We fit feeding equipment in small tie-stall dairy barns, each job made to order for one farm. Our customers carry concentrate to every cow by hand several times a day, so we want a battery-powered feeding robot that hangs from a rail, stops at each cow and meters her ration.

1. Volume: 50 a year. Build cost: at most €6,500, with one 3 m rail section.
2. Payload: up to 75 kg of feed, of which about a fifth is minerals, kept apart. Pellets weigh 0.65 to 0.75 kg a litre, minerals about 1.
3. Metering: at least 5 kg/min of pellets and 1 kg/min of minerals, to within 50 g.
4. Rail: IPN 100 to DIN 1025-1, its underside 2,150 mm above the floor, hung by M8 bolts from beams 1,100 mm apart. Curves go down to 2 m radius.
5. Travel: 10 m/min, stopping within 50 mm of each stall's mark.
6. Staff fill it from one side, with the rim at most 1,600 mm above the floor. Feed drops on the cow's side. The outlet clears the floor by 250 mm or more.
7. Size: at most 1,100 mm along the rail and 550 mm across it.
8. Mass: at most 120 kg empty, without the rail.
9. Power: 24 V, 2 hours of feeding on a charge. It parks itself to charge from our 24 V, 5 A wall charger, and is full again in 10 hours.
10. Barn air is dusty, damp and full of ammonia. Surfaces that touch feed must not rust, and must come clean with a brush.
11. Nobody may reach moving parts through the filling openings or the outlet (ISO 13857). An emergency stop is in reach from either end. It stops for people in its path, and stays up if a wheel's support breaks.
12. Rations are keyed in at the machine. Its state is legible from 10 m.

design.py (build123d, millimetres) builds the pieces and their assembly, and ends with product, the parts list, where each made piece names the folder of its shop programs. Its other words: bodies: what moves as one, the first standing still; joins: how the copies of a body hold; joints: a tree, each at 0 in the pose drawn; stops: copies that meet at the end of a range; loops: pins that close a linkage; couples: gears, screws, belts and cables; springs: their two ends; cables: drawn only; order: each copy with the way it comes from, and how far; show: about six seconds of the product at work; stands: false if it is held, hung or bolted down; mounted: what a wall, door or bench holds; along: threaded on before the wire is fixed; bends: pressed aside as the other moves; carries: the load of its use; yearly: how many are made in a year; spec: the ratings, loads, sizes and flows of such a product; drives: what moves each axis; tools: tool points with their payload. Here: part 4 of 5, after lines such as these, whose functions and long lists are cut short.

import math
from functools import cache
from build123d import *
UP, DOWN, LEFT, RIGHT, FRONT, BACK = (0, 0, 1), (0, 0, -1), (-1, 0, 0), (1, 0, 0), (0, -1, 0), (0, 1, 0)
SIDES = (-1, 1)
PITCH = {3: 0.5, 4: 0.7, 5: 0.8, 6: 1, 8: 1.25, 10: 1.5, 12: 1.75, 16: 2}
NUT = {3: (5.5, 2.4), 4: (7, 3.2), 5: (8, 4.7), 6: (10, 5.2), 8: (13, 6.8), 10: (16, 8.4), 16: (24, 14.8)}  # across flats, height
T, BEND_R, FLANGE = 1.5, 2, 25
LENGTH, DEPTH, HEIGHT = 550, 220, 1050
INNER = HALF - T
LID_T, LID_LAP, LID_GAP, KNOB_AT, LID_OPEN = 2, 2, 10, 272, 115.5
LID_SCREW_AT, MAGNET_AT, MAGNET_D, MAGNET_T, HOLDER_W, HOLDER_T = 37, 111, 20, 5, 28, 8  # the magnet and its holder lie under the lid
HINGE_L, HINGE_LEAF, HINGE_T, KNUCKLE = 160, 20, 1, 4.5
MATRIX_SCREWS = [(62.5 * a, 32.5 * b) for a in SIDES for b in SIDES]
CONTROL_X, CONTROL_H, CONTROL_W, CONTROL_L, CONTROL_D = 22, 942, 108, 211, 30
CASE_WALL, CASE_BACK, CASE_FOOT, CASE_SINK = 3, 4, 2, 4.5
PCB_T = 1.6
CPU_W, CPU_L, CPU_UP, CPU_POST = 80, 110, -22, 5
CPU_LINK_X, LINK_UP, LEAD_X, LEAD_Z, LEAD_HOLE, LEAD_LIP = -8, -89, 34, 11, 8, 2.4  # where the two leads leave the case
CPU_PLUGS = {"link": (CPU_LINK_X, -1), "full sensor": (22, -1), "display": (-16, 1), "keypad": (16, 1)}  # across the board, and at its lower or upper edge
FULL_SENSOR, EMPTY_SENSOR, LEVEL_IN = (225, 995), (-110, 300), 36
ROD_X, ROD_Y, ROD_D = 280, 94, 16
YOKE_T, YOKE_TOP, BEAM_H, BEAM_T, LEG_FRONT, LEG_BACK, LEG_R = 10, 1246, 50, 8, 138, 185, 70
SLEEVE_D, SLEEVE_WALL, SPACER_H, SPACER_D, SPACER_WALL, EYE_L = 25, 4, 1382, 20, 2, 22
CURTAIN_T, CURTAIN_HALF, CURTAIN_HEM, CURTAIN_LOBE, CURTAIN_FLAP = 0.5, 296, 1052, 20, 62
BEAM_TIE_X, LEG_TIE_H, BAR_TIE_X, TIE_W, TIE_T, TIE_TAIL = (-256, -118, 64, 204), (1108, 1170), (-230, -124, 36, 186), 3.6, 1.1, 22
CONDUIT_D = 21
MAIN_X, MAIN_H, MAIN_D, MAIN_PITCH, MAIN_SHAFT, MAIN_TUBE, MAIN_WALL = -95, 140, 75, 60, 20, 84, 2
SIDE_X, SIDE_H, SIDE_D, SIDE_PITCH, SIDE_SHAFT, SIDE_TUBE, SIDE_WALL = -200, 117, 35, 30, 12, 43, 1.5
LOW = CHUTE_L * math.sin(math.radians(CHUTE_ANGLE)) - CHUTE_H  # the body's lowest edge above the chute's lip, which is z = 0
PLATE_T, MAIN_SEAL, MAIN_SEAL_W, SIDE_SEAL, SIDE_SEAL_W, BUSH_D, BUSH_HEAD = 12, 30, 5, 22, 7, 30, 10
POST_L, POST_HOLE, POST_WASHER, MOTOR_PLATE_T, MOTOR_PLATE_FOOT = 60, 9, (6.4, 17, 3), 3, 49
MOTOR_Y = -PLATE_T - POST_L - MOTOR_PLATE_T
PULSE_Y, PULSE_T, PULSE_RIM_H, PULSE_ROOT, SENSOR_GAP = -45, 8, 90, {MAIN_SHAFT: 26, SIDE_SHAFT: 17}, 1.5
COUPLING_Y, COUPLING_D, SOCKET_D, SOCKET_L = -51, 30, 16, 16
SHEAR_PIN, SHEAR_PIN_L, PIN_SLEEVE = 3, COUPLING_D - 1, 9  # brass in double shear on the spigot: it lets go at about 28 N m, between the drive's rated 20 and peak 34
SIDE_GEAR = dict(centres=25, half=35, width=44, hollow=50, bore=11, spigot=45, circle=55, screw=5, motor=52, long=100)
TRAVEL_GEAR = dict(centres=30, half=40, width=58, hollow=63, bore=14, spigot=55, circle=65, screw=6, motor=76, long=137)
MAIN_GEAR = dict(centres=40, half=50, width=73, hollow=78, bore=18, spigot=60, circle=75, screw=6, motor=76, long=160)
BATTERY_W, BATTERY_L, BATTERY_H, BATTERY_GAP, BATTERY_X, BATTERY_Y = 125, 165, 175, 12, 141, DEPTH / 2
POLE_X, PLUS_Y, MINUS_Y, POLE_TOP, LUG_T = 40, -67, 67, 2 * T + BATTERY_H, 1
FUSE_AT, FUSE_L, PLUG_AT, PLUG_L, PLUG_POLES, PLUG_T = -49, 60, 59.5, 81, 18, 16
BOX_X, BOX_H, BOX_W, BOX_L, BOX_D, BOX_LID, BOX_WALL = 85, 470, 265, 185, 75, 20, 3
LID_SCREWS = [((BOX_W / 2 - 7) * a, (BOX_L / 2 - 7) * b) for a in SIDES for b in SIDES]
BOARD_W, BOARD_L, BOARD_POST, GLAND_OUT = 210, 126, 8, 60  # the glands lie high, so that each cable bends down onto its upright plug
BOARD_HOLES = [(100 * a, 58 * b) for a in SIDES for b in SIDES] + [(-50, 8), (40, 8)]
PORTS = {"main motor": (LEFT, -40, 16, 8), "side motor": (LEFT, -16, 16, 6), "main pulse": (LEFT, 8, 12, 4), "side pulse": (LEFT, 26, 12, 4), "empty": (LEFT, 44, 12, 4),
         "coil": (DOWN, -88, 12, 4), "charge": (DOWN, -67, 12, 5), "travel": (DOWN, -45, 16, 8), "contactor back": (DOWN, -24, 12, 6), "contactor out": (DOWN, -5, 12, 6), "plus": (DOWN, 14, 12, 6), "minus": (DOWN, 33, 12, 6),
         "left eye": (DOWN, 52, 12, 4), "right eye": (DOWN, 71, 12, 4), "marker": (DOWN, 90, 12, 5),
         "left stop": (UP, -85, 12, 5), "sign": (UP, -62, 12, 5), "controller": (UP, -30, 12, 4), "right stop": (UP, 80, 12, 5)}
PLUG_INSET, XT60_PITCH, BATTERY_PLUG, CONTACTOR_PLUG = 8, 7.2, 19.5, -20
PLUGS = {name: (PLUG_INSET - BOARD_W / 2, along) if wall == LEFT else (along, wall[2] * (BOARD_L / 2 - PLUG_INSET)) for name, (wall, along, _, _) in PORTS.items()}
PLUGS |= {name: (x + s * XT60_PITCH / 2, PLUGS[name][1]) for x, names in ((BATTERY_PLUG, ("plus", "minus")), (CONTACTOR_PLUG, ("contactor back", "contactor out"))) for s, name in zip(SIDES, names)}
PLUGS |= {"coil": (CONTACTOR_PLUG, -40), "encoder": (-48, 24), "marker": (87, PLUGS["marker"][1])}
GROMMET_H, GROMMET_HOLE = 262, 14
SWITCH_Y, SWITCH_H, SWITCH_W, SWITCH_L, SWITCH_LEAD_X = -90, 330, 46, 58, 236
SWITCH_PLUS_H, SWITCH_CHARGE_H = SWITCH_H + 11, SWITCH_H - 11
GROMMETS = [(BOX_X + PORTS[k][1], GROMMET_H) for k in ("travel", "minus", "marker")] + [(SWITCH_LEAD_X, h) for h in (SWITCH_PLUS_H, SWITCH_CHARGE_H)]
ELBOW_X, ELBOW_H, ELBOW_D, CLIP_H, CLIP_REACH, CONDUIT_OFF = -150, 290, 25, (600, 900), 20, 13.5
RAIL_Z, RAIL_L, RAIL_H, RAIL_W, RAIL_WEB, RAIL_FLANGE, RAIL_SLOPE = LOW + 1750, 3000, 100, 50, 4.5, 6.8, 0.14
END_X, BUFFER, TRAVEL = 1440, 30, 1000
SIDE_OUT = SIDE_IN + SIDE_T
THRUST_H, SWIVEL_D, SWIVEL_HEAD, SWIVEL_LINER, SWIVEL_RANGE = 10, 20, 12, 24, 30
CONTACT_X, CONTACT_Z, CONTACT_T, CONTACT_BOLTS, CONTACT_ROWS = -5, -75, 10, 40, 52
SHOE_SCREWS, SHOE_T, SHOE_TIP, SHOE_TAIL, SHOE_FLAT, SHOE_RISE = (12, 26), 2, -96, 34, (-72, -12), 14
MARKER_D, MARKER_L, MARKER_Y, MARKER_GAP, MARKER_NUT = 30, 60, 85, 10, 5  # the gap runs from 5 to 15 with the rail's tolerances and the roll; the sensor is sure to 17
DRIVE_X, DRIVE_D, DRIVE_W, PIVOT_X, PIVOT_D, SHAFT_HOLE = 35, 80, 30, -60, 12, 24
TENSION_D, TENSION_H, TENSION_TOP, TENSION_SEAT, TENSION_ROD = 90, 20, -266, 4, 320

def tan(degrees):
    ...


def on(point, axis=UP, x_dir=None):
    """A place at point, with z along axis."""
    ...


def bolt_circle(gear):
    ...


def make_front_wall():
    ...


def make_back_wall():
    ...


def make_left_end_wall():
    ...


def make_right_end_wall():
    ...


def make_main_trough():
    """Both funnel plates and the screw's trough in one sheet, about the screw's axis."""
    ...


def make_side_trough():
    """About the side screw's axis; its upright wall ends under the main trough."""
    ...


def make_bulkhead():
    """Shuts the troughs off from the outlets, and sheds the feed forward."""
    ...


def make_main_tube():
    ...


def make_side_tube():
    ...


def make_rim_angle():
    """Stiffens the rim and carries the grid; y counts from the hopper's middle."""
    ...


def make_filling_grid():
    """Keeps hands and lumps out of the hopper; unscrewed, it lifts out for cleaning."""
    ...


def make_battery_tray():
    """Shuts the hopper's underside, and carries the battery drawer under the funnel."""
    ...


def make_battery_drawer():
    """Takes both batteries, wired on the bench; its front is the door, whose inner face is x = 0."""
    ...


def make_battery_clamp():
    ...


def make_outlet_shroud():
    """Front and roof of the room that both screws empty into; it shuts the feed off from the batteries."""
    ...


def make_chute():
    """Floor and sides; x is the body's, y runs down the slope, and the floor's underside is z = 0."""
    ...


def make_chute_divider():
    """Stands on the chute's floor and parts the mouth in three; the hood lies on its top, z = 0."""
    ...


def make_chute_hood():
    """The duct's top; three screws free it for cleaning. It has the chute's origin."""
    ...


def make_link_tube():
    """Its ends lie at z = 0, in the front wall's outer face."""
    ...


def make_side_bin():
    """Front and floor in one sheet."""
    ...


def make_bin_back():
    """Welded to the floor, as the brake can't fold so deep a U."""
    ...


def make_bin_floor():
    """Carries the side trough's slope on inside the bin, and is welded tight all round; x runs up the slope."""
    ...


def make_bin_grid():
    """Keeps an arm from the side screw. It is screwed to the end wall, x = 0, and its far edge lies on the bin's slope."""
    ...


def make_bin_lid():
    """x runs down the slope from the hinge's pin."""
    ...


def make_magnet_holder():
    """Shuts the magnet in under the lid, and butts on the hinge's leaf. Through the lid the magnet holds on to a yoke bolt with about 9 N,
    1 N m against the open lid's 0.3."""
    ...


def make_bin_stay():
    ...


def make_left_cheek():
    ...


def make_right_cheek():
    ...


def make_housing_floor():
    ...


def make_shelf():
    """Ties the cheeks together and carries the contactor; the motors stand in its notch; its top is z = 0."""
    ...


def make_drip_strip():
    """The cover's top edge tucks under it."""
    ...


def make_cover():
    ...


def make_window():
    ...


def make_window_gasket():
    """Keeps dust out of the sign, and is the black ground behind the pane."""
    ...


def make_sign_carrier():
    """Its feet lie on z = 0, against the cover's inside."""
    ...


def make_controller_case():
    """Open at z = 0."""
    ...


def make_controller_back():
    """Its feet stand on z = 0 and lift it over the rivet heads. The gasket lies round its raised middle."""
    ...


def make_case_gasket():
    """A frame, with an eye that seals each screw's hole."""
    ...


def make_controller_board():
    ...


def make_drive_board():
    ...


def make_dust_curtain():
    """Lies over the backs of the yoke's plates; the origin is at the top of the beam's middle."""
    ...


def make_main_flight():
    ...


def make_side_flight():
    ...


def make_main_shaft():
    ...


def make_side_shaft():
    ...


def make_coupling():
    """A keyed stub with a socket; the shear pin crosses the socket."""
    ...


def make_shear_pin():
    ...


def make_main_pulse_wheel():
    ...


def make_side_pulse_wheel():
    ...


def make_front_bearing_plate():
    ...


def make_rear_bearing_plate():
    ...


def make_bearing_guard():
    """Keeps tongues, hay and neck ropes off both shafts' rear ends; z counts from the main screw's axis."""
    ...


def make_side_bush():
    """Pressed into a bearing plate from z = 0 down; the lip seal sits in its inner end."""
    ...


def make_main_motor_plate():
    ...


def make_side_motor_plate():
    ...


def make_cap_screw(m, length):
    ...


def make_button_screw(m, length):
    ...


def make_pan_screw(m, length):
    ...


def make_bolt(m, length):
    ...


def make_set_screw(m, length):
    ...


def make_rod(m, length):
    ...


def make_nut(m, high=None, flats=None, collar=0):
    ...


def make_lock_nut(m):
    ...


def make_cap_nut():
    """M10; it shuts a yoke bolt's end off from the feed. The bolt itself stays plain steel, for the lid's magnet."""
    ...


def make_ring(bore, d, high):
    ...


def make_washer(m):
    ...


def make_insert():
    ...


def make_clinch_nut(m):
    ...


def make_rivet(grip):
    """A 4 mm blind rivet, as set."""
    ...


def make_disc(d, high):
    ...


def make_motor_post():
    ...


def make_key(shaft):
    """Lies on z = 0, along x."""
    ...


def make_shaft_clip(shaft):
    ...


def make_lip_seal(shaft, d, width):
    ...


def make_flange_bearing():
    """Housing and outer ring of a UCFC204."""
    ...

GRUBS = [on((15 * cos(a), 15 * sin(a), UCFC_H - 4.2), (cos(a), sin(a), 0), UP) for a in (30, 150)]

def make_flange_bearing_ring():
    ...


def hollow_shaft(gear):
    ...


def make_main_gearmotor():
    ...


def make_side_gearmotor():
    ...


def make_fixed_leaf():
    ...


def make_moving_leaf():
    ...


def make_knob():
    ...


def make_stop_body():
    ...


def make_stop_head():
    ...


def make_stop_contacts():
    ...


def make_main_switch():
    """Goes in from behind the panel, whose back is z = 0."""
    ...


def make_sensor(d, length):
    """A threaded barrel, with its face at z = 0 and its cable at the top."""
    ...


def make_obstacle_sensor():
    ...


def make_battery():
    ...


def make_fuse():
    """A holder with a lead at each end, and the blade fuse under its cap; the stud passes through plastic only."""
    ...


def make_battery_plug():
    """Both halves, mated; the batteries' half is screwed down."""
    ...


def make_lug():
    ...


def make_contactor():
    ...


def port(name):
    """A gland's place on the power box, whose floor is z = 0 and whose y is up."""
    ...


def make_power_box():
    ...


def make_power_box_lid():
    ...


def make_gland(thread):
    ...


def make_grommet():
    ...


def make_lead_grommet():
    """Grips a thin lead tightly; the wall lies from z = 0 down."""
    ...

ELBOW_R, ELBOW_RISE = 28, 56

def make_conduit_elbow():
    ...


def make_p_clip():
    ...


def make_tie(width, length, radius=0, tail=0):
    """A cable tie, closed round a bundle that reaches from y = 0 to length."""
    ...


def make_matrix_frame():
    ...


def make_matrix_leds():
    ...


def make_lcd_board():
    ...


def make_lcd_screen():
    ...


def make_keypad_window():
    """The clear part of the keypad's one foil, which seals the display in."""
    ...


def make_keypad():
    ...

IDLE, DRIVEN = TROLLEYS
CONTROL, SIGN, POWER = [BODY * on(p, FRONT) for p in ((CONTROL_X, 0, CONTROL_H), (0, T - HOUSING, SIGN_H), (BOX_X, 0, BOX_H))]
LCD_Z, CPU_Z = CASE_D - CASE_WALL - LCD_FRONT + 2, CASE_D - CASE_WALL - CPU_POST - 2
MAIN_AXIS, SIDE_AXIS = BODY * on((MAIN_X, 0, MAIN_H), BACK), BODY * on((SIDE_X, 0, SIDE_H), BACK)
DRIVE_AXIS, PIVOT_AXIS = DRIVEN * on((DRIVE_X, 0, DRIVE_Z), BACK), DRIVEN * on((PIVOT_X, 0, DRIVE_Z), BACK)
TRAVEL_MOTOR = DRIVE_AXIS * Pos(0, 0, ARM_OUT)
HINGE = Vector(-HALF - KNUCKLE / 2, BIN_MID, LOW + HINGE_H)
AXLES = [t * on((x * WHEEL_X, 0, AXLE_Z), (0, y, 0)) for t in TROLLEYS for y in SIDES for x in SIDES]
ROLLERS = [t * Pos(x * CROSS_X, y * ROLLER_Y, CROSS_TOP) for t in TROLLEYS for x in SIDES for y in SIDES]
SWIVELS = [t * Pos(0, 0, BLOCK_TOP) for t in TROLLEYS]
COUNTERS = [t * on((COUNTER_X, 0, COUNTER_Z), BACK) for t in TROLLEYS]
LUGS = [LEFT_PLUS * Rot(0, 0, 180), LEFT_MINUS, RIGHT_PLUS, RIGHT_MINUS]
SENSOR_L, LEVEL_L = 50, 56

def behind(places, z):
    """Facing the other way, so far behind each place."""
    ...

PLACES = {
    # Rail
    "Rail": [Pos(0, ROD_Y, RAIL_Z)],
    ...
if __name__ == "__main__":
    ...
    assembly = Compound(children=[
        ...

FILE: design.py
        *[place * make_cap_nut() for place in PLACES["Yoke nut"]],  # Yoke nut
        *[place * make_dust_curtain() for place in PLACES["Dust curtain"]],  # Dust curtain
        *[place * make_tie(BEAM_T, BEAM_H + CURTAIN_T) for place in PLACES["Beam tie"]],  # Beam tie
        *[place * make_tie(YOKE_T, LEG_BACK - LEG_FRONT + CURTAIN_T) for place in PLACES["Leg tie"]],  # Leg tie
        *[place * make_tie(CONDUIT_D, SPACER_D + CONDUIT_D, SPACER_D / 2, TIE_TAIL) for place in PLACES["Conduit tie"]],  # Conduit tie
        *[place * make_front_wall() for place in PLACES["Front wall"]],  # Front wall
        *[place * make_back_wall() for place in PLACES["Back wall"]],  # Back wall
        *[place * make_left_end_wall() for place in PLACES["Left end wall"]],  # Left end wall
        *[place * make_right_end_wall() for place in PLACES["Right end wall"]],  # Right end wall
        *[place * make_main_trough() for place in PLACES["Main trough"]],  # Main trough
        *[place * make_side_trough() for place in PLACES["Side trough"]],  # Side trough
        *[place * make_bulkhead() for place in PLACES["Bulkhead"]],  # Bulkhead
        *[place * make_main_tube() for place in PLACES["Main tube"]],  # Main tube
        *[place * make_side_tube() for place in PLACES["Side tube"]],  # Side tube
        *[place * make_rim_angle() for place in PLACES["Rim angle"]],  # Rim angle
        *[place * make_clinch_nut(5) for place in PLACES["Grid nut"]],  # Grid nut
        *[place * make_filling_grid() for place in PLACES["Filling grid"]],  # Filling grid
        *[place * make_button_screw(5, 8) for place in PLACES["Grid screw, thread lock"]],  # Grid screw, thread lock
        *[place * make_battery_tray() for place in PLACES["Battery tray"]],  # Battery tray
        *[place * make_rivet(2 * T) for place in PLACES["Front rivet"]],  # Front rivet
        *[place * make_rivet(2 * T) for place in PLACES["Back rivet"]],  # Back rivet
        *[place * make_rivet(2 * T) for place in PLACES["Tray rivet"]],  # Tray rivet
        *[place * make_clinch_nut(6) for place in PLACES["Plate nut"]],  # Plate nut
        *[place * make_clinch_nut(4) for place in PLACES["Power box nut"]],  # Power box nut
        *[place * make_link_tube() for place in PLACES["Link tube"]],  # Link tube
        *[place * make_outlet_shroud() for place in PLACES["Outlet shroud"]],  # Outlet shroud
        *[place * make_chute() for place in PLACES["Chute"]],  # Chute
        *[place * make_chute_divider() for place in PLACES["Chute divider"]],  # Chute divider
        *[place * make_chute_hood() for place in PLACES["Chute hood"]],  # Chute hood
        *[place * make_clinch_nut(5) for place in PLACES["Chute nut"]],  # Chute nut
        *[place * make_button_screw(5, 8) for place in PLACES["Chute screw"]],  # Chute screw
        *[place * make_side_bin() for place in PLACES["Side bin"]],  # Side bin
        *[place * make_bin_back() for place in PLACES["Bin back"]],  # Bin back
        *[place * make_bin_floor() for place in PLACES["Bin floor"]],  # Bin floor
        *[place * make_rivet(2 * T) for place in PLACES["Bin rivet"]],  # Bin rivet
        *[place * make_bolt(5, 12) for place in PLACES["Bin bolt"]],  # Bin bolt
        *[place * make_lock_nut(5) for place in PLACES["Bin nut"]],  # Bin nut
        *[place * make_bin_stay() for place in PLACES["Bin stay"]],  # Bin stay
        *[place * make_button_screw(5, 10) for place in PLACES["Stay screw, thread lock"]],  # Stay screw, thread lock
        *[place * make_bin_grid() for place in PLACES["Bin grid"]],  # Bin grid
        *[place * make_clinch_nut(5) for place in PLACES["Bin grid nut"]],  # Bin grid nut
        *[place * make_button_screw(5, 8) for place in PLACES["Bin grid screw, thread lock"]],  # Bin grid screw, thread lock
        *[place * make_fixed_leaf() for place in PLACES["Hinge fixed leaf"]],  # Hinge fixed leaf
        *[place * make_rivet(T + HINGE_T) for place in PLACES["Hinge rivet"]],  # Hinge rivet
        *[place * make_moving_leaf() for place in PLACES["Hinge moving leaf"]],  # Hinge moving leaf
        *[place * make_bin_lid() for place in PLACES["Bin lid"]],  # Bin lid
        *[place * make_knob() for place in PLACES["Lid knob"]],  # Lid knob
        *[place * make_button_screw(5, 10) for place in PLACES["Knob screw, thread lock"]],  # Knob screw, thread lock
        *[place * make_magnet_holder() for place in PLACES["Magnet holder"]],  # Magnet holder
        *[place * make_disc(MAGNET_D, MAGNET_T) for place in PLACES["Lid magnet"]],  # Lid magnet
        *[place * make_button_screw(4, 10) for place in PLACES["Lid screw"]],  # Lid screw
        *[place * make_lock_nut(4) for place in PLACES["Lid nut"]],  # Lid nut
        *[place * make_front_bearing_plate() for place in PLACES["Front bearing plate"]],  # Front bearing plate
        *[place * make_rear_bearing_plate() for place in PLACES["Rear bearing plate"]],  # Rear bearing plate
        *[place * make_cap_screw(6, 20) for place in PLACES["Plate screw, thread lock"]],  # Plate screw, thread lock
        *[place * make_lip_seal(MAIN_SHAFT, MAIN_SEAL, MAIN_SEAL_W) for place in PLACES["Main seal"]],  # Main seal
        *[place * make_flange_bearing() for place in PLACES["Flange bearing"]],  # Flange bearing
        *[place * make_cap_screw(10, 16) for place in PLACES["Bearing bolt, thread lock"]],  # Bearing bolt, thread lock
        *[place * make_side_bush() for place in PLACES["Side bush"]],  # Side bush
        *[place * make_lip_seal(SIDE_SHAFT, SIDE_SEAL, SIDE_SEAL_W) for place in PLACES["Side seal"]],  # Side seal
        *[place * make_bearing_guard() for place in PLACES["Bearing guard"]],  # Bearing guard
        *[place * make_button_screw(6, 10) for place in PLACES["Guard screw, thread lock"]],  # Guard screw, thread lock
        *[place * make_motor_post() for place in PLACES["Motor post, thread lock"]],  # Motor post, thread lock
        *[place * make_main_motor_plate() for place in PLACES["Main motor plate"]],  # Main motor plate
        *[place * make_side_motor_plate() for place in PLACES["Side motor plate"]],  # Side motor plate
        *[place * make_ring(*POST_WASHER) for place in PLACES["Motor plate washer"]],  # Motor plate washer
        *[place * make_cap_screw(6, 16) for place in PLACES["Motor plate screw, thread lock"]],  # Motor plate screw, thread lock
        *[place * make_main_gearmotor() for place in PLACES["Main gearmotor"]],  # Main gearmotor
        *[place * make_cap_screw(6, 12) for place in PLACES["Main gearmotor screw, thread lock"]],  # Main gearmotor screw, thread lock
        *[place * make_side_gearmotor() for place in PLACES["Side gearmotor"]],  # Side gearmotor
        *[place * make_cap_screw(5, 10) for place in PLACES["Side gearmotor screw, thread lock"]],  # Side gearmotor screw, thread lock
        *[place * make_sensor(8, SENSOR_L) for place in PLACES["Pulse sensor"]],  # Pulse sensor
        *[place * make_nut(8, 4) for place in PLACES["Pulse sensor nut"]],  # Pulse sensor nut
        *[place * make_main_shaft() for place in PLACES["Main shaft"]],  # Main shaft
        *[place * make_main_flight() for place in PLACES["Main flight"]],  # Main flight
        *[place * make_flange_bearing_ring() for place in PLACES["Flange bearing ring"]],  # Flange bearing ring
        *[place * make_set_screw(6, 5) for place in PLACES["Bearing grub screw"]],  # Bearing grub screw
        *[place * make_coupling() for place in PLACES["Coupling"]],  # Coupling
        *[place * make_shear_pin() for place in PLACES["Shear pin"]],  # Shear pin
        *[place * make_ring(COUPLING_D - 0.4, COUPLING_D + 4, PIN_SLEEVE) for place in PLACES["Pin sleeve"]],  # Pin sleeve
        *[place * make_key(MAIN_GEAR["bore"]) for place in PLACES["Main key"]],  # Main key
        *[place * make_main_pulse_wheel() for place in PLACES["Main pulse wheel"]],  # Main pulse wheel
        *[place * hollow_shaft(MAIN_GEAR) for place in PLACES["Main gearmotor output"]],  # Main gearmotor output
        *[place * make_side_shaft() for place in PLACES["Side shaft"]],  # Side shaft
        *[place * make_side_flight() for place in PLACES["Side flight"]],  # Side flight
        *[place * make_shaft_clip(SIDE_SHAFT) for place in PLACES["Side shaft circlip"]],  # Side shaft circlip
        *[place * make_key(SIDE_GEAR["bore"]) for place in PLACES["Side key"]],  # Side key
        *[place * make_side_pulse_wheel() for place in PLACES["Side pulse wheel"]],  # Side pulse wheel
        *[place * hollow_shaft(SIDE_GEAR) for place in PLACES["Side gearmotor output"]],  # Side gearmotor output
        *[place * make_set_screw(5, 10) for place in PLACES["Pulse wheel set screw, thread lock"]],  # Pulse wheel set screw, thread lock
        *[place * make_left_cheek() for place in PLACES["Left cheek"]],  # Left cheek
        *[place * make_right_cheek() for place in PLACES["Right cheek"]],  # Right cheek
        *[place * make_clinch_nut(5) for place in PLACES["Cheek nut"]],  # Cheek nut
        *[place * make_button_screw(5, 8) for place in PLACES["Cheek screw, thread lock"]],  # Cheek screw, thread lock
        *[place * make_housing_floor() for place in PLACES["Housing floor"]],  # Housing floor
        *[place * make_shelf() for place in PLACES["Shelf"]],  # Shelf
        *[place * make_rivet(2 * T) for place in PLACES["Shelf rivet"]],  # Shelf rivet
        *[place * make_drip_strip() for place in PLACES["Drip strip"]],  # Drip strip
        *[place * make_cover() for place in PLACES["Cover"]],  # Cover
        *[place * make_clinch_nut(6) for place in PLACES["Cover nut"]],  # Cover nut
        *[place * make_washer(6) for place in PLACES["Cover washer"]],  # Cover washer
        *[place * make_bolt(6, 12) for place in PLACES["Cover screw, thread lock"]],  # Cover screw, thread lock
        *[place * make_window_gasket() for place in PLACES["Window gasket"]],  # Window gasket
        *[place * make_washer(5) for place in PLACES["Window spacer"]],  # Window spacer
        *[place * make_window() for place in PLACES["Window"]],  # Window
        *[place * make_washer(5) for place in PLACES["Window washer"]],  # Window washer
        *[place * make_button_screw(5, 20) for place in PLACES["Window screw"]],  # Window screw
        *[place * make_lock_nut(5) for place in PLACES["Window nut"]],  # Window nut
        *[place * make_sign_carrier() for place in PLACES["Sign carrier"]],  # Sign carrier
        *[place * make_matrix_frame() for place in PLACES["LED matrix frame"]],  # LED matrix frame
        *[place * make_matrix_leds() for place in PLACES["LED matrix"]],  # LED matrix
        *[place * make_pan_screw(3, 8) for place in PLACES["Matrix screw"]],  # Matrix screw
        *[place * make_stop_body() for place in PLACES["Stop button body"]],  # Stop button body
        *[place * make_stop_head() for place in PLACES["Stop button head"]],  # Stop button head
        *[place * make_ring(22, 29, 6) for place in PLACES["Stop button nut"]],  # Stop button nut
        *[place * make_stop_contacts() for place in PLACES["Stop button contacts"]],  # Stop button contacts
        *[place * make_main_switch() for place in PLACES["Main switch"]],  # Main switch
        *[place * make_nut(22, 5, 27) for place in PLACES["Main switch nut"]],  # Main switch nut
        *[place * make_controller_back() for place in PLACES["Controller back"]],  # Controller back
        *[place * make_clinch_nut(4) for place in PLACES["Controller nut"]],  # Controller nut
        *[place * make_pan_screw(4, 10) for place in PLACES["Controller back screw"]],  # Controller back screw
        *[place * make_case_gasket() for place in PLACES["Case gasket"]],  # Case gasket
        *[place * make_controller_case() for place in PLACES["Controller case"]],  # Controller case
        *[place * make_insert() for place in PLACES["Case insert"]],  # Case insert
        *[place * make_cap_screw(3, 25) for place in PLACES["Case screw"]],  # Case screw
        *[place * make_keypad() for place in PLACES["Keypad"]],  # Keypad
        *[place * make_keypad_window() for place in PLACES["Keypad window"]],  # Keypad window
        *[place * make_lcd_board() for place in PLACES["Display board"]],  # Display board
        *[place * make_lcd_screen() for place in PLACES["Display screen"]],  # Display screen
        *[place * make_pan_screw(2.2, 6.5) for place in PLACES["Display screw"]],  # Display screw
        *[place * make_controller_board() for place in PLACES["Controller board"]],  # Controller board
        *[place * make_pan_screw(2.9, 9.5) for place in PLACES["Controller board screw"]],  # Controller board screw
        *[place * make_lead_grommet() for place in PLACES["Lead grommet"]],  # Lead grommet
        *[place * make_tie(3.5, 3.5, 1.7) for place in PLACES["Lead tie"]],  # Lead tie
        *[place * make_battery_drawer() for place in PLACES["Battery drawer"]],  # Battery drawer
        *[place * make_clinch_nut(5) for place in PLACES["Door nut"]],  # Door nut
        *[place * make_button_screw(5, 8) for place in PLACES["Door screw"]],  # Door screw
        *[place * make_battery() for place in PLACES["Battery"]],  # Battery
        *[place * make_battery_clamp() for place in PLACES["Battery clamp"]],  # Battery clamp
        *[place * make_disc(3, 25) for place in PLACES["Clamp stud"]],  # Clamp stud
        *[place * make_lock_nut(3) for place in PLACES["Clamp stud nut"]],  # Clamp stud nut
        *[place * make_rod(6, 190) for place in PLACES["Battery rod"]],  # Battery rod
        *[place * make_nut(6) for place in PLACES["Drawer nut"]],  # Drawer nut
        *[place * make_lock_nut(6) for place in PLACES["Battery nut"]],  # Battery nut
        *[place * make_fuse() for place in PLACES["Fuse"]],  # Fuse
        *[place * make_battery_plug() for place in PLACES["Battery plug"]],  # Battery plug
        *[place * make_lug() for place in PLACES["Battery lug"]],  # Battery lug
        *[place * make_bolt(5, 10) for place in PLACES["Pole bolt"]],  # Pole bolt
        *[place * make_contactor() for place in PLACES["Contactor"]],  # Contactor
        *[place * make_clinch_nut(4) for place in PLACES["Contactor nut"]],  # Contactor nut
        *[place * make_cap_screw(4, 8) for place in PLACES["Contactor screw"]],  # Contactor screw
        *[place * make_power_box() for place in PLACES["Power box"]],  # Power box
        *[place * make_cap_screw(4, 8) for place in PLACES["Power box screw"]],  # Power box screw
        *[place * make_power_box_lid() for place in PLACES["Power box lid"]],  # Power box lid
        *[place * make_pan_screw(4, 30) for place in PLACES["Power box lid screw"]],  # Power box lid screw
        *[place * make_drive_board() for place in PLACES["Drive board"]],  # Drive board
        *[place * make_pan_screw(3, 8) for place in PLACES["Drive board screw"]],  # Drive board screw
        *[place * make_gland(16) for place in PLACES["Power gland"]],  # Power gland
        *[place * make_gland(12) for place in PLACES["Signal gland"]],  # Signal gland
        *[place * make_grommet() for place in PLACES["Grommet"]],  # Grommet
        *[place * make_sensor(18, LEVEL_L) for place in PLACES["Level sensor"]],  # Level sensor
        *[place * make_nut(18, 8, 24) for place in PLACES["Level sensor nut"]],  # Level sensor nut
        *[place * make_nut(18, 8, 24) for place in PLACES["Level sensor socket"]],  # Level sensor socket
        *[place * make_obstacle_sensor() for place in PLACES["Obstacle sensor"]],  # Obstacle sensor
        *[place * make_clinch_nut(4) for place in PLACES["Obstacle sensor nut"]],  # Obstacle sensor nut
        *[place * make_cap_screw(4, 20) for place in PLACES["Obstacle sensor screw"]],  # Obstacle sensor screw
        *[place * make_conduit_elbow() for place in PLACES["Conduit elbow"]],  # Conduit elbow
        *[place * make_nut(ELBOW_D, 6, 32) for place in PLACES["Elbow nut"]],  # Elbow nut
        *[place * make_p_clip() for place in PLACES["Conduit clip"]],  # Conduit clip
        *[place * make_bolt(6, 12) for place in PLACES["Conduit clip screw, thread lock"]],  # Conduit clip screw, thread lock
    ])


# The product

def copies(*names):
    """All copies of these pieces; "Rod nut-2" stands for itself."""
    return [c for name in names for c in ([f"{name}-{k + 1}" for k in range(len(PLACES[name]))] if name in PLACES else [name])]


def some(name, start, count):
    return copies(name)[start:start + count]


def place_of(copy):
    name, number = copy.rsplit("-", 1)
    return PLACES[name][int(number) - 1]


def xyz(vector):
    return [round(v, 3) + 0.0 for v in Vector(vector)]


def axis_of(copy):
    return xyz(place_of(copy).z_axis.direction)


def made(material, finish, *names, **more):
    return {name: {"folder": name.lower().replace(" ", "_"), "material": material, "finish": finish, **more} for name in names}


def bought(what, *names, **more):
    return {name: {"bought": what, **more} for name in names}


def unit(what, name, material, finish, grams, **more):
    return bought(what, name, material=material, finish=finish, grams=grams, **more)


def thread(d, start, end, pitch=None, male=False):
    return {"male": male, "d": d, "pitch": pitch or PITCH[d], "from": xyz(start), "to": xyz(end)}


def bores(d, points, z0, z1):
    return [thread(d, (x, y, z0), (x, y, z1)) for x, y in points]


def drive_unit(name, what, gear, case, output):
    return {**unit(what, name, "aluminium A380", BLUE, case, threads=bores(gear["screw"], bolt_circle(gear), 0, 2 * gear["screw"])), **unit(what, name + " output", "steel C45", "bright steel", output)}


def rivets(size, *names):
    return bought(f"stainless blind rivet {size}, dome", *names, material=INOX, finish="stainless steel", grams=1.3, set=True)


def circlips(what, grams, *names):
    return bought(what, *names, material="spring steel", finish="blackened spring steel", grams=grams)


def port_thread(name):
    return thread(PORTS[name][2], port(name).position, (port(name) * Pos(0, 0, -BOX_WALL)).position, 1.5)


INOX, STEEL, BLUE = "stainless steel 304", "mild steel S235", "#1f63c0 paint"
STOP_BUTTON = "emergency stop button, 22 mm hole, domed 40 mm mushroom, latching, 2 NC, IP65"
FLANGE_UNIT, THRUST = "piloted four-bolt flange ball bearing UCFC204, bore 20, spigot 62, sealed", "single-direction thrust ball bearing 51104, greased"
DRIVE_WHEEL, PIANO_HINGE = "polyurethane drive wheel 80 x 30, 92 Shore A, keyed bore 14, 1500 N", "stainless piano hinge 40 x 1, 160 long"
RUBBER_BUFFER, LCD, MATRIX = "rubber buffer 30 x 30, one stud M8 x 23", "character LCD module 1602, blue backlight, 5 V", "RGB LED matrix module 160 x 80, 5 V 5 W"
POWER_BOX, KEYPAD = "polycarbonate enclosure 265 x 185 x 95, IP66, with tapped ports", "self-adhesive membrane keypad 90 x 194, 16 keys, with a clear window, IP65"

PIECES = {
    **made(INOX, "stainless steel", "Front wall", "Back wall", "Left end wall", "Right end wall", "Main trough", "Side trough", "Bulkhead", "Main tube", "Side tube", "Rim angle", "Filling grid", "Battery tray", "Battery drawer", "Battery clamp",
           "Outlet shroud", "Chute", "Chute divider", "Chute hood", "Link tube", "Side bin", "Bin back", "Bin floor", "Bin grid", "Bin lid", "Bin stay", "Left cheek", "Right cheek", "Housing floor", "Shelf", "Drip strip", "Sign carrier",
           "Main shaft", "Side shaft", "Main flight", "Side flight", "Bearing guard"),
    **made("aluminium 6061-T6", "anodised aluminium", "Front bearing plate", "Rear bearing plate"),
    **made("aluminium 5052-H32", BLUE, "Cover"),
    **made(STEEL, BLUE, "Yoke plate", "Yoke beam", "Rod sleeve", "Spacer tube", "Spacer eye", "Trolley plate", "Drive arm", "Spring sleeve"),
    **made(STEEL, BLUE, "Tension wheel", threads=bores(8, [(0, 0)], -TENSION_SEAT, -TENSION_H)),
    **made(STEEL, "zinc steel", "Cross block", "Hanger block", "Rail clamp", "Hanger strap", "Flag", "Dock bracket", "Sensor bracket", "Main motor plate", "Side motor plate", "Main pulse wheel", "Side pulse wheel"),
    **made("steel C45", "zinc steel", "Running wheel", "Wheel axle", "Swivel bush", "Drive shaft", "Arm pin", "Counter pin", "Counter roller", "Coupling"),
    **made("brass C360", "brass", "Shear pin"),
    **made("spring steel", "zinc steel", "Drive spring"),
    **made("PA6", "#e8e4d8 plastic", "Guide roller"),
    **made("acetal (POM)", "white plastic", "Side bush"),
    **made("acetal (POM)", "black plastic", "Contact block"),
    **made("copper", "tin", "Charging contact"),
    **made("phosphor bronze", "tin", "Dock leaf", flexible=True),
    **made("PA12", "black plastic", "Controller case", "Controller back", "Magnet holder"),
    **made("PC", "#4a2a50 clear", "Window"),
    **made("foam", "black rubber", "Window gasket", "Case gasket"),
    **made("fabric", "#d9c23a fabric", "Dust curtain", flexible=True),
    **made("FR4", "green plastic", "Drive board", "Controller board"),
    # Drives and bearings
    **drive_unit("Travel gearmotor", "DC worm gear motor 24 V 120 W 3000 rpm, size 030, 75:1, with Hall encoder", TRAVEL_GEAR, 3080, 220),
    **drive_unit("Main gearmotor", "DC worm gear motor 24 V 180 W 3000 rpm, size 040, 60:1", MAIN_GEAR, 4500, 400),
    **drive_unit("Side gearmotor", "DC worm gear motor 24 V 40 W 3000 rpm, size 025, 40:1", SIDE_GEAR, 1350, 150),
    **unit(DRIVE_WHEEL, "Drive wheel hub", "steel C45", "blackened steel", 720, threads=[thread(6, (0, 15, DRIVE_W / 2 + 6), (0, TRAVEL_GEAR["bore"] / 2, DRIVE_W / 2 + 6))]),
    **unit(DRIVE_WHEEL, "Drive wheel tyre", "TPU", "#b8741a rubber", 65),
    **bought("BEARING 6204", "Wheel bearing inner ring", "Wheel bearing outer ring"),
    **unit(THRUST, "Thrust bearing race", "bearing steel 100Cr6", "ground steel", 24),
    **unit(THRUST, "Thrust bearing washer", "bearing steel 100Cr6", "ground steel", 15),
    **unit(FLANGE_UNIT, "Flange bearing", "cast iron", "green paint", 658),
    **unit(FLANGE_UNIT, "Flange bearing ring", "bearing steel 100Cr6", "bright steel", 72, threads=[thread(6, g.position, (g * Pos(0, 0, -5)).position) for g in GRUBS]),
    **unit("sintered bronze bush 20 x 24 x 25", "Swivel liner", "sintered bronze", "bronze", 24),
    **unit("flanged composite bush 14 x 16 x 12, flange 22", "Arm bush", STEEL, "tin", 5),
    **unit("flanged composite bush 12 x 14 x 12, flange 20", "Counter roller bush", STEEL, "tin", 4.5),
    **unit("rotary shaft seal 20 x 30 x 5, type A, nbr", "Main seal", "rubber NBR", "black rubber", 5),
    **unit("rotary shaft seal 12 x 22 x 7, type A, nbr", "Side seal", "rubber NBR", "black rubber", 5),
    **unit("rubber sleeve 29 x 2, 9 long, EPDM", "Pin sleeve", "rubber EPDM", "black rubber", 2),
    **unit("I-beam IPN 100 to DIN 1025-1, 3 m, galvanised", "Rail", STEEL, "zinc steel", 25000),
    **unit(RUBBER_BUFFER, "Buffer", "rubber NR", "black rubber", 22),
    **unit(RUBBER_BUFFER, "Buffer stud", STEEL, "zinc steel", 20, threads=[thread(8, (0, 0, 0), (0, 0, -23), male=True)]),
    **unit(PIANO_HINGE, "Hinge fixed leaf", INOX, "stainless steel", 36),
    **unit(PIANO_HINGE, "Hinge moving leaf", INOX, "stainless steel", 30),
    **unit("cross knob 28, M5 insert", "Lid knob", "PA6", "black plastic", 6, threads=bores(5, [(0, 0)], 0, 9.5)),
    **bought("MAGNET 20x5", "Lid magnet"),
    # Electrics
    **unit("sealed lead-acid battery 12 V 26 Ah, M5 terminals", "Battery", "ABS", "#2a2a2c plastic", 8500, threads=bores(5, [(POLE_X, y) for y in (PLUS_Y, MINUS_Y)], BATTERY_H, BATTERY_H - 11)),
    **unit("sealed in-line fuse holder, 6 mm2 leads, with a maxi blade fuse 30 A, 32 V", "Fuse", "PA6", "black plastic", 45),
    **unit("keyed two-pole battery plug 50 A, mated pair", "Battery plug", "PC", "#c0281e plastic", 60),
    **unit("two-pole panel socket 10 A for the 24 V 5 A wall charger, hole 16, IP67", "Dock socket", "PA6", "black plastic", 8, threads=[thread(16, (0, 0, 0), (0, 0, -10), 1, True)]),
    **unit("panel nut M16 x 1", "Dock socket nut", "PA6", "black plastic", 1, threads=[thread(16, (0, 0, 0), (0, 0, 3), 1)]),
    **unit("crimp ring terminal M5, 4 to 6 mm2", "Battery lug", "copper", "tin", 2),
    **unit("DC contactor 24 V 50 A", "Contactor", "PA6", "black plastic", 260),
    **unit("three-pole rotary main switch 32 A at 24 V DC, 22 mm", "Main switch", "PA6", "black plastic", 130, threads=[thread(22, (0, 0, 0), (0, 0, 10), 1.5, True)]),
    **unit("panel nut M22 x 1.5", "Main switch nut", "PA6", "black plastic", 2, threads=[thread(22, (0, 0, 0), (0, 0, 5), 1.5)]),
    **unit(STOP_BUTTON, "Stop button body", "PA6", "black plastic", 14, threads=[thread(22, (0, 0, -13), (0, 0, -0.5), 1.5, True)]),
    **unit(STOP_BUTTON, "Stop button head", "PA6", "#e02a22 plastic", 14),
    **unit(STOP_BUTTON, "Stop button nut", "PA6", "grey plastic", 4, threads=[thread(22, (0, 0, 0), (0, 0, 6), 1.5)]),
    **unit(STOP_BUTTON, "Stop button contacts", "PA6", "grey plastic", 28),
    **unit(POWER_BOX, "Power box", "PC", "#c8c8c4 plastic", 440, threads=bores(3, BOARD_HOLES, BOARD_POST, BOARD_POST - 8) + bores(4, LID_SCREWS, BOX_D, BOX_D - 12) + [port_thread(name) for name in PORTS]),
    **unit("lid of polycarbonate enclosure 265 x 185, with gasket", "Power box lid", "PC", "#c8c8c4 plastic", 230),
    **unit(LCD, "Display board", "FR4", "green plastic", 12),
    **unit(LCD, "Display screen", "glass", "#8fd0ff light", 20),
    **unit(KEYPAD, "Keypad", "PET", "#2f6fae plastic", 16),
    **unit(KEYPAD, "Keypad window", "PET", "clear", 2),
    **unit(MATRIX, "LED matrix frame", "PC", "black plastic", 70, threads=bores(3, MATRIX_SCREWS, 0, 8)),
    **unit(MATRIX, "LED matrix", "FR4", "#d24ae0 light", 40),

    **unit("inductive proximity sensor M8 x 50, PNP, 24 V", "Pulse sensor", "brass C360", "nickel", 14, threads=[thread(8, (0, 0, 0), (0, 0, SENSOR_L - 4), 1, True)]),
    **unit("inductive proximity sensor M30 x 60, range 22, PNP, 24 V, IP67", "Marker sensor", "brass C360", "nickel", 110, threads=[thread(MARKER_D, (0, 0, 0), (0, 0, MARKER_L - 4), 1.5, True)]),
    **unit("sensor nut M30 x 1.5", "Marker sensor nut", "brass C360", "nickel", 17, threads=[thread(MARKER_D, (0, 0, 0), (0, 0, MARKER_NUT), 1.5)]),
    **unit("capacitive level sensor M18 x 56, PNP, 24 V", "Level sensor", "PBT-GF30", "white plastic", 25, threads=[thread(18, (0, 0, 0), (0, 0, LEVEL_L - 4), 1, True)]),
    **unit("plastic nut M18 x 1", "Level sensor nut", "PA6", "white plastic", 2, threads=[thread(18, (0, 0, 0), (0, 0, 8), 1)]),
    **unit("stainless nut M18 x 1", "Level sensor socket", INOX, "stainless steel", 15, threads=[thread(18, (0, 0, 0), (0, 0, 8), 1)]),
    **unit("ultrasonic obstacle sensor 48 x 30 x 16, 1 m, PNP, 24 V", "Obstacle sensor", "PBT-GF30", "black plastic", 30),
    **bought("GLAND M16", "Power gland"),
    **bought("GLAND M12", "Signal gland"),
    **unit("push-in rubber grommet, hole 14, bore 10", "Grommet", "rubber", "black rubber", 1),
    **unit("sealing rubber grommet, hole 8, wall 3, cable 3.5 to 4", "Lead grommet", "rubber EPDM", "black rubber", 0.5),
    **unit("conduit elbow 21, M25 x 1.5", "Conduit elbow", "PA6", "black plastic", 35, threads=[thread(ELBOW_D, (0, 0, 0), (0, 0, -11), 1.5, True)]),
    **unit("lock nut M25 x 1.5", "Elbow nut", "PA6", "black plastic", 3, threads=[thread(ELBOW_D, (0, 0, 0), (0, 0, 6), 1.5)]),
    **unit("P-clip 21 mm, band 15 wide, rubber-lined steel, M6", "Conduit clip", STEEL, "zinc steel", 12),
    **bought("cable tie 3.6 x 200, nylon, 180 N", "Beam tie", "Conduit tie", material="PA6", finish="black plastic", grams=1, flexible=True),
    **bought("cable tie 3.6 x 100, nylon, 180 N, cut short", "Lead tie", material="PA6", finish="black plastic", grams=0.2),
    **unit("cable tie 3.6 x 200, nylon, 180 N", "Leg tie", "PA6", "white plastic", 1, flexible=True),
    # Fasteners
    **rivets("4 x 8", "Front rivet", "Back rivet", "Tray rivet", "Bin rivet", "Hinge rivet", "Shelf rivet"),
    **circlips("retaining ring for a shaft of 12, 1 thick, DIN 471", 0.5, "Arm pin circlip", "Counter pin circlip", "Side shaft circlip"),
    **circlips("retaining ring for a shaft of 14, 1 thick, DIN 471", 0.6, "Drive shaft circlip"),
    **circlips("retaining ring for a shaft of 20, 1.2 thick, DIN 471", 1.3, "Axle circlip", "Swivel circlip"),
    **circlips("retaining ring for a bore of 47, 1.75 thick, DIN 472", 6.5, "Wheel circlip"),
    **unit("parallel key DIN6885 A 4 x 4 x 20, steel C45", "Side key", "steel C45", "bright steel", 2.4),
    **unit("parallel key DIN6885 A 5 x 5 x 25, steel C45", "Drive key", "steel C45", "bright steel", 4.7),
    **unit("parallel key DIN6885 A 6 x 6 x 40, steel C45", "Main key", "steel C45", "bright steel", 11),
    **unit("shoulder screw 8 x 16, M6, ISO 7379, 12.9", "Shoulder screw, thread lock", "alloy steel 42CrMo4", "blackened steel", 13.5, threads=[thread(6, (0, 0, 0), (0, 0, -11), male=True)]),
    **unit("nylon spacer 12.5 x 20 x 5", "Arm spacer", "PA6", "white plastic", 1),
    **unit("male-female hexagon standoff M6 x 60 + 10, 10 across flats, steel", "Motor post, thread lock", "free-cutting steel 11SMnPb30", "zinc steel", 40,
           threads=[thread(6, (0, 0, 0), (0, 0, -10), male=True), thread(6, (0, 0, POST_L), (0, 0, POST_L - 14))]),
    **unit("stainless weld nut M6, DIN 929", "Drawer nut", INOX, "stainless steel", 2.5, threads=bores(6, [(0, 0)], 0, NUT[6][1])),
    **unit("thick washer 6.4 x 17 x 3, DIN 7349", "Motor plate washer", STEEL, "zinc steel", 4.6),
    **bought("ROD M16x510 8.8", "Short rod"),
    **bought("ROD M16x590 8.8", "Long rod"),
    **bought("ROD M8x320", "Tension rod"),
    **bought("ROD M6x190", "Battery rod"),
    **bought("ISO4017 M5x10", "Pole bolt"),
    **bought("ISO4017 M5x12", "Bin bolt", finish="stainless steel"),
    **bought("ISO4017 M6x12", "Conduit clip screw, thread lock", "Cover screw, thread lock", finish="stainless steel"),
    **bought("ISO4017 M8x30", "Hanger bolt"),
    **bought("ISO4017 M10x20", "Axle screw, thread lock"),
    **bought("ISO4017 M10x25", "Yoke bolt, thread lock"),
    **bought("ISO4762 M3x25", "Case screw"),
    **bought("ISO4762 M4x8", "Contactor screw", "Power box screw", finish="stainless steel"),
    **bought("ISO4762 M4x20", "Obstacle sensor screw"),
    **bought("ISO4762 M5x10", "Side gearmotor screw, thread lock"),
    **bought("ISO4762 M6x12", "Main gearmotor screw, thread lock"),
    **bought("ISO4762 M6x16", "Motor plate screw, thread lock"),
    **bought("ISO4762 M6x20", "Plate screw, thread lock", finish="stainless steel"),
    **bought("ISO4762 M6x25", "Contact block screw"),
    **bought("ISO4762 M6x40", "Rail clamp screw, thread lock"),
    **bought("ISO4762 M10x16", "Bearing bolt, thread lock", finish="stainless steel"),
    **bought("ISO4762 M10x40", "Catch screw"),
    **bought("ISO7380 M4x10", "Lid screw", finish="stainless steel"),
    **bought("ISO7380 M5x8", "Grid screw, thread lock", "Bin grid screw, thread lock", "Cheek screw, thread lock", "Chute screw", "Door screw", finish="stainless steel"),
    **bought("ISO7380 M5x10", "Stay screw, thread lock", "Knob screw, thread lock", finish="stainless steel"),
    **bought("ISO7380 M5x20", "Window screw", finish="stainless steel"),
    **bought("ISO7380 M6x10", "Guard screw, thread lock", "Sensor bracket screw, thread lock", finish="stainless steel"),
    **bought("ISO7380 M6x16", "Travel gearmotor screw, thread lock"),
    **bought("ISO7380 M6x20", "Cross block screw, thread lock"),
    **bought("ISO7380 M8x20", "Hanger block screw, thread lock"),
    **bought("ISO7045 M3x8", "Matrix screw", "Drive board screw"),
    **bought("ISO7045 M4x8", "Dock leaf screw"),
    **bought("ISO7045 M4x10", "Contact screw", "Controller back screw", finish="stainless steel"),
    **bought("ISO7045 M4x30", "Power box lid screw"),
    **bought("TAPPING 2.2x6.5", "Display screw"),
    **bought("TAPPING 2.9x9.5", "Controller board screw"),
    **bought("ISO4026 M5x10", "Pulse wheel set screw, thread lock"),
    **bought("ISO4026 M6x5", "Bearing grub screw"),
    **bought("ISO4026 M6x8", "Drive wheel set screw, thread lock"),
    **bought("ISO4032 M8", "Tension rod nut"),
    **bought("ISO4032 M16", "Rod nut"),
    **bought("ISO4035 M8x1", "Pulse sensor nut"),
    **bought("ISO4035 M16", "Spacer nut", "Swivel nut"),
    **bought("ISO10511 M3", "Clamp stud nut"),
    **bought("ISO10511 M4", "Lid nut", finish="stainless steel"),
    **bought("ISO7040 M5", "Bin nut", "Window nut", finish="stainless steel"),
    **bought("ISO7040 M6", "Contact block nut", "Battery nut"),
    **bought("ISO7040 M8", "Hanger nut"),
    **bought("ISO7040 M10", "Catch nut"),
    **unit("stainless domed cap nut M10, DIN 1587", "Yoke nut", INOX, "stainless steel", 17, threads=bores(10, [(0, 0)], 0, 13)),
    **bought("ISO7089 M5", "Window washer", "Window spacer"),
    **bought("ISO7089 M6", "Cover washer"),
    **bought("ISO7089 M10", "Yoke washer", finish="stainless steel"),
    **unit("thick washer 10.5 x 25 x 4, DIN 7349", "Axle washer", STEEL, "zinc steel", 12.7),
    # Clinch nuts of hardened stainless steel, as 304 sheet needs
    **bought("CLINCH M4", "Power box nut", "Contactor nut", "Obstacle sensor nut", "Controller nut", finish="stainless steel"),
    **bought("CLINCH M5", "Chute nut", "Grid nut", "Bin grid nut", "Cheek nut", "Door nut", finish="stainless steel"),
    **bought("CLINCH M6", "Plate nut", "Cover nut", finish="stainless steel"),
    **bought("STUD M3x25", "Clamp stud", finish="stainless steel"),
    **bought("INSERT M3x4", "Case insert"),
}


def half_of(k, *names):
    """The first (0) or the second (1) half of these pieces' copies: idle and driven trolley, left and right, trolley and home station."""
    return [c for name in names for c in some(name, k * len(PLACES[name]) // 2, len(PLACES[name]) // 2)]


TROLLEY = ("Trolley plate", "Cross block", "Cross block screw, thread lock", "Hanger block", "Hanger block screw, thread lock", "Catch screw", "Catch nut", "Wheel axle", "Axle washer", "Axle screw, thread lock", "Axle circlip",
           "Wheel bearing inner ring", "Shoulder screw, thread lock", "Swivel liner", "Thrust bearing race", "Counter pin", "Counter pin circlip")
CONTACT_BLOCK = ("Contact block", "Contact block screw", "Contact block nut")
WHEELS, GUIDES = range(1, len(AXLES) + 1), range(1, len(ROLLERS) + 1)

BODIES = {
    "rail": copies("Rail", "Rail clamp", "Rail clamp screw, thread lock", "Flag", "Hanger strap", "Hanger bolt", "Hanger nut", "Buffer stud", "Buffer", "Dock bracket", "Dock leaf", "Dock leaf screw", "Dock socket", "Dock socket nut")
            + half_of(1, *CONTACT_BLOCK),
    "idle trolley": half_of(0, *TROLLEY, *CONTACT_BLOCK) + copies("Charging contact", "Contact screw"),
    "drive trolley": half_of(1, *TROLLEY) + copies("Arm pin", "Arm pin circlip", "Arm spacer", "Tension rod", "Tension rod nut", "Drive spring", "Spring sleeve", "Tension wheel",
                                                   "Sensor bracket", "Sensor bracket screw, thread lock", "Marker sensor", "Marker sensor nut"),
    **{f"wheel {k}": [f"Running wheel-{k}", f"Wheel circlip-{k}", *some("Wheel bearing outer ring", 2 * k - 2, 2)] for k in WHEELS},
    **{f"roller {k}": [f"Guide roller-{k}"] for k in GUIDES},
    **{f"counter roller {k + 1}": half_of(k, "Counter roller", "Counter roller bush") for k in (0, 1)},
    "drive arm": copies("Drive arm", "Arm bush", "Travel gearmotor", "Travel gearmotor screw, thread lock"),
    "drive wheel": copies("Travel gearmotor output", "Drive shaft", "Drive key", "Drive shaft circlip", "Drive wheel hub", "Drive wheel tyre", "Drive wheel set screw, thread lock"),
    "main screw": copies("Main shaft", "Main flight", "Flange bearing ring", "Bearing grub screw", "Coupling", "Shear pin", "Pin sleeve", "Main key", "Main pulse wheel", "Main gearmotor output", "Pulse wheel set screw, thread lock-1"),
    "side screw": copies("Side shaft", "Side flight", "Side shaft circlip", "Side key", "Side pulse wheel", "Side gearmotor output", "Pulse wheel set screw, thread lock-2"),
    "lid": copies("Hinge moving leaf", "Bin lid", "Lid knob", "Knob screw, thread lock", "Magnet holder", "Lid magnet", "Lid screw", "Lid nut"),
}
BODIES["hopper"] = [c for c in copies(*PLACES) if not any(c in held for held in BODIES.values())]


def join(how, first, *others):
    return [[a, b, how] for a in copies(first) for b in copies(*others)]


def pairs(how, first, second):
    """Shares the first piece's copies out evenly among the second's."""
    many, few = copies(first), copies(second)
    return [[a, few[k * len(few) // len(many)], how] for k, a in enumerate(many)]


JOINS = [
    *join("weld", "Main trough", "Front wall", "Left end wall", "Right end wall", "Side trough", "Bulkhead"),
    *join("weld", "Side trough", "Front wall", "Left end wall", "Bulkhead"),
    *join("weld", "Bulkhead", "Left end wall", "Back wall", "Main tube", "Side tube"),
    *join("weld", "Main trough", "Back wall"),
    *join("weld", "Outlet shroud", "Main tube", "Side tube", "Back wall", "Chute"),
    *join("weld", "Chute", "Back wall", "Chute divider"),
    *join("weld", "Front wall", "Drip strip", "Level sensor socket", "Link tube"),
    *join("weld", "Drawer nut", "Battery drawer"),
    *join("weld", "Bin back", "Side bin"),
    *join("weld", "Bin floor", "Side bin", "Bin back", "Left end wall"),
    *join("weld", "Hinge moving leaf", "Bin lid"),
    *join("weld", "Main flight", "Main shaft"),
    *join("weld", "Side flight", "Side shaft"),
    *pairs("weld", "Yoke plate", "Rod sleeve"),
    *join("weld", "Yoke beam", "Rod sleeve"),
    *join("weld", "Spacer tube", "Spacer eye"),
    *join("weld", "Spring sleeve", "Tension wheel"),
    *[[c, "Front wall-1", "press"] for c in some("Plate nut", 0, 4) + copies("Power box nut", "Controller nut")],
    *[[c, "Back wall-1", "press"] for c in some("Plate nut", 4, 6) + some("Chute nut", 0, 2)],
    *[[c, "Left end wall-1", "press"] for c in half_of(0, "Cheek nut") + copies("Bin grid nut")],
    *[[c, "Right end wall-1", "press"] for c in half_of(1, "Cheek nut") + copies("Door nut")],
    *join("press", "Chute nut-3", "Chute divider"),
    *join("press", "Obstacle sensor nut", "Housing floor"),
    *join("press", "Clamp stud", "Battery clamp"),
    *join("press", "Pin sleeve", "Coupling"),
    *[[f"Cover nut-{k}", "Left cheek-1", "press"] for k in (1, 2, 3, 7)],
    *[[f"Cover nut-{k}", "Right cheek-1", "press"] for k in (4, 5, 6, 8)],
    *join("press", "Contactor nut", "Shelf"),
    *pairs("press", "Grid nut", "Rim angle"),
    *join("press", "Case insert", "Controller back"),  # melted in with a hot tip
    *pairs("press", "Wheel bearing outer ring", "Running wheel"),
    # Bought bushes and seals are drawn at their seats' size; they come oversize, which makes the press
    *pairs("press", "Swivel liner", "Hanger block"),
    *join("press", "Arm bush", "Drive arm"),
    *pairs("press", "Counter roller bush", "Counter roller"),
    *pairs("press", "Side seal", "Side bush"),
    *[[f"{part}-{k}", f"{plate} bearing plate-1", "press"] for k, plate in ((1, "Front"), (2, "Rear")) for part in ("Main seal", "Side bush")],
    *pairs("snap", "Axle circlip", "Wheel axle"),
    *pairs("snap", "Wheel circlip", "Running wheel"),
    *join("snap", "Arm pin circlip", "Arm pin"),
    *pairs("snap", "Counter pin circlip", "Counter pin"),
    *pairs("snap", "Swivel circlip", "Swivel bush"),
    *join("snap", "Drive shaft circlip", "Drive shaft"),
    *join("snap", "Side shaft circlip", "Side shaft"),
    *[[c, "Front wall-1" if k < len(GROMMETS) else "Shelf-1", "snap"] for k, c in enumerate(copies("Grommet"))],
    ["Lead grommet-1", "Controller back-1", "snap"],
    ["Lead grommet-2", "Controller case-1", "snap"],
    *join("glue", "Keypad", "Controller case"),
    *join("tie", "Beam tie", "Yoke beam", "Dust curtain"),
    *pairs("tie", "Leg tie", "Yoke plate"),
    *join("tie", "Conduit tie", "Spacer tube"),
]


def hinge(name, fixed, moves, place, **more):
    return {"name": name, "type": "hinge", "on": fixed, "moves": moves, "at": xyz(place.position), "axis": xyz(place.z_axis.direction), **more}


def carrier(k, count):
    return "idle trolley" if k <= count // 2 else "drive trolley"


ARM_DROP = 2.8  # until the drive shaft meets its hole in the trolley plates

JOINTS = [
    {"name": "travel", "type": "slide", "on": "rail", "moves": "drive trolley", "at": xyz(DRIVEN.position), "axis": list(RIGHT), "range": [-TRAVEL, TRAVEL]},
    # The swivels have no stops of their own, and are run through 30 degrees each way; the tightest curve that the wheels pass, R1500, asks 11
    hinge("drive swivel", "drive trolley", "hopper", SWIVELS[1], range=[-SWIVEL_RANGE, SWIVEL_RANGE]),
    hinge("idle swivel", "hopper", "idle trolley", SWIVELS[0], range=[-SWIVEL_RANGE, SWIVEL_RANGE]),
    *[hinge(f"wheel {k}", carrier(k, len(AXLES)), f"wheel {k}", AXLES[k - 1]) for k in WHEELS],
    *[hinge(f"roller {k}", carrier(k, len(ROLLERS)), f"roller {k}", ROLLERS[k - 1]) for k in GUIDES],
    *[hinge(f"counter roller {k}", carrier(k, len(COUNTERS)), f"counter roller {k}", COUNTERS[k - 1]) for k in (1, 2)],
    hinge("drive arm", "drive trolley", "drive arm", PIVOT_AXIS, range=[0, ARM_DROP]),
    hinge("drive wheel", "drive arm", "drive wheel", DRIVE_AXIS),
    hinge("main screw", "hopper", "main screw", behind([MAIN_AXIS], 0)[0]),
    hinge("side screw", "hopper", "side screw", behind([SIDE_AXIS], 0)[0]),
    hinge("lid", "hopper", "lid", on(HINGE, BACK), range=[0, LID_OPEN], holds_by="hand"),  # wide open, its magnet keeps it there
]


def bent(d, *corners):
    """Straight from corner to corner, bending at a little over three diameters; in the body's x, y and height."""
    corners = [Vector(c) for c in corners]
    ways = [(b - a).normalized() for a, b in zip(corners, corners[1:])]
    run = [(corners[0], ways[0])]
    for corner, before, after in zip(corners[1:], ways, ways[1:]):
        back = 3.3 * d * tan(before.get_angle(after) / 2)
        run += [(corner - before * back, before), (corner + after * back, after)]
    return run + [(corners[-1], ways[-1])]


def hanging(*points):
    """A smooth run through all but the first and the last point."""
    points = [Vector(p) for p in points]
    return [(b, ((b - a).normalized() + (c - b).normalized()).normalized()) for a, b, c in zip(points, points[1:], points[2:])]


def cable(d, finish, run, end="hopper", held=1):
    """Its last points, so many as are held, go with the body that it ends on."""
    return {"d": d, "finish": finish, "through": [[end if k >= len(run) - held else "hopper", xyz(Vector(p) + Vector(0, 0, LOW)), xyz(way)] for k, (p, way) in enumerate(run)]}


def wire(d, finish, *corners, end="hopper"):
    run = bent(d, *corners)
    return cable(d, finish, run, end, len(run))


def at(place, x=0, y=0, z=0):
    """A point of a place, in the body's x, y and height."""
    return (place * Pos(x, y, z)).position - Vector(0, 0, LOW)


def lead(name, *corners, then=(), finish="#55585c rubber", end="hopper", held=1):
    """Up from its plug on the drive board, and out through its gland."""
    plug, knee = at(POWER, *PLUGS[name], PLUG_TOP), at(POWER * port(name), z=BOARD_W / 2 - PLUG_INSET - BOX_W / 2)
    rise = [at(POWER, *PLUGS[name], GLAND_OUT - 12)] * ((knee - plug).length > GLAND_OUT)
    return cable(PORTS[name][3], finish, bent(PORTS[name][3], plug, *rise, knee, *corners) + list(then), end, held)


def branch(trunk, count, d, finish, run, end="hopper", held=1):
    """Cores that share so many points of another cable's way, and then go their own."""
    own = cable(d, finish, run, end, held)
    return {**own, "through": trunk["through"][:count] + own["through"]}


def under(name, y, h=GROMMET_H):
    """Down from the gland, and back through the grommet."""
    return [(BOX_X + PORTS[name][1], -GLAND_OUT, h), (BOX_X + PORTS[name][1], y, h)]


def beside(name, x, y=-GLAND_OUT):
    return (x, y, BOX_H + PORTS[name][1])


def above(name, h):
    return (BOX_X + PORTS[name][1], -GLAND_OUT, h)


def cpu_plug(name):
    x, end = CPU_PLUGS[name]
    return (CONTROL_X + x, PCB_T + 2.4 - CASE_FOOT - CASE_BACK - CPU_Z, CONTROL_H + CPU_UP + end * (CPU_L / 2 - 2))


def outlet(x, h, gear):
    return Vector(x + gear["centres"] - gear["motor"] / 2 - 6, MOTOR_Y - gear["width"] / 2, h + gear["half"] + gear["long"] - 8)


ELBOW_Y, BAR_TOP, PLUG_TOP = DEPTH + 4 + ELBOW_R, SPACER_H + (SPACER_D + CONDUIT_D) / 2, BOARD_POST + PCB_T + 8
CONDUIT = bent(CONDUIT_D, (ELBOW_X, ELBOW_Y, ELBOW_H + ELBOW_R + 6), (ELBOW_X, ELBOW_Y, 420), (ELBOW_X, DEPTH + CONDUIT_OFF, 520), (ELBOW_X, DEPTH + CONDUIT_OFF, 1090), (-305, ROD_Y + 90, 1395), (-212, ROD_Y, BAR_TOP), (200, ROD_Y, BAR_TOP))
INTO_ELBOW, ELBOW_MOUTH = [(ELBOW_X, 170, ELBOW_H), (ELBOW_X, DEPTH + 4, ELBOW_H)], [((ELBOW_X, ELBOW_Y, ELBOW_H + ELBOW_R), UP)]
MAIN_OUTLET, SIDE_OUTLET = outlet(MAIN_X, MAIN_H, MAIN_GEAR), outlet(SIDE_X, SIDE_H, SIDE_GEAR)
TRAVEL_OUTLET = at(TRAVEL_MOTOR, TRAVEL_GEAR["centres"] - TRAVEL_GEAR["motor"] / 2 - 6, TRAVEL_GEAR["half"] + TRAVEL_GEAR["long"] - 8, TRAVEL_GEAR["width"] / 2)
PULSE_TAIL, TROLLEY_H, CASE_LOW = PULSE_RIM_H - SENSOR_GAP - SENSOR_L, RAIL_Z - LOW, CONTROL_H - CONTROL_L / 2
STALL_TAIL, END_TAIL = [at(place, z=MARKER_L) for place in PLACES["Marker sensor"]]
FULL_TAIL, LEAD_AT = Vector(FULL_SENSOR[0], LEVEL_IN - LEVEL_L, FULL_SENSOR[1]), (CONTROL_X + LEAD_X, -CASE_FOOT - CASE_BACK - LEAD_Z)
LINK_X, LINK_Y, LINK_H = *cpu_plug("link")[:2], CONTROL_H + LINK_UP
PACK_PLUS, LINK_FROM, LINK_TO, PACK_MINUS = [at(lug, 21, 0, 4.3) for lug in LUGS]
FUSE_IN, FUSE_OUT = [at(PLACES["Fuse"][0], s * FUSE_L / 2, 0, PLUG_T / 2) for s in SIDES]
MINUS_IN, PLUS_IN, MINUS_OUT, PLUS_OUT = [at(PLACES["Battery plug"][0], s * PLUG_L / 2, k * PLUG_POLES / 2, PLUG_T / 2) for s in SIDES for k in SIDES]
SWITCH_END, SWITCH_BACK = INNER - SWITCH_L, SWITCH_Y + SWITCH_W / 2
CONTACT_AT, SHOE_H = (CONTACT_X - ROD_X + SHOE_TAIL - 3, ROD_Y + SIDE_OUT + CONTACT_T + 2.5), [TROLLEY_H + CONTACT_Z + s * CONTACT_ROWS / 2 for s in SIDES]
TRAVEL_LEAD = lead("travel", *under("travel", 170), *INTO_ELBOW, finish="black rubber", end="drive arm",
                   then=[*ELBOW_MOUTH, *CONDUIT[1:], *hanging(CONDUIT[-1][0], (240, ROD_Y + 28, 1412), (252, ROD_Y + 78, 1450), (250, TRAVEL_OUTLET.Y, 1505), TRAVEL_OUTLET + Vector(-24, 0, -2), TRAVEL_OUTLET), (TRAVEL_OUTLET, RIGHT)])
ENCODER_CORES = wire(3, "black rubber", at(POWER, *PLUGS["encoder"], PLUG_TOP), at(POWER, *PLUGS["encoder"], GLAND_OUT), at(POWER, *PLUGS["travel"], GLAND_OUT))
CHARGE_LEAD = cable(5, "black rubber", [*bent(5, (SWITCH_LEAD_X, SWITCH_BACK, SWITCH_CHARGE_H), (SWITCH_LEAD_X, 164, SWITCH_CHARGE_H), (60, 164, ELBOW_H), *INTO_ELBOW), *ELBOW_MOUTH, *CONDUIT[1:8],
                                        *hanging(CONDUIT[7][0], (-293, ROD_Y + 60, 1385), (-288, ROD_Y + 25, 1448), (-282, ROD_Y + 30, 1540), (*CONTACT_AT, SHOE_H[0] - 34), (*CONTACT_AT, SHOE_H[0])), ((*CONTACT_AT, SHOE_H[0] - 7), UP)], "idle trolley")
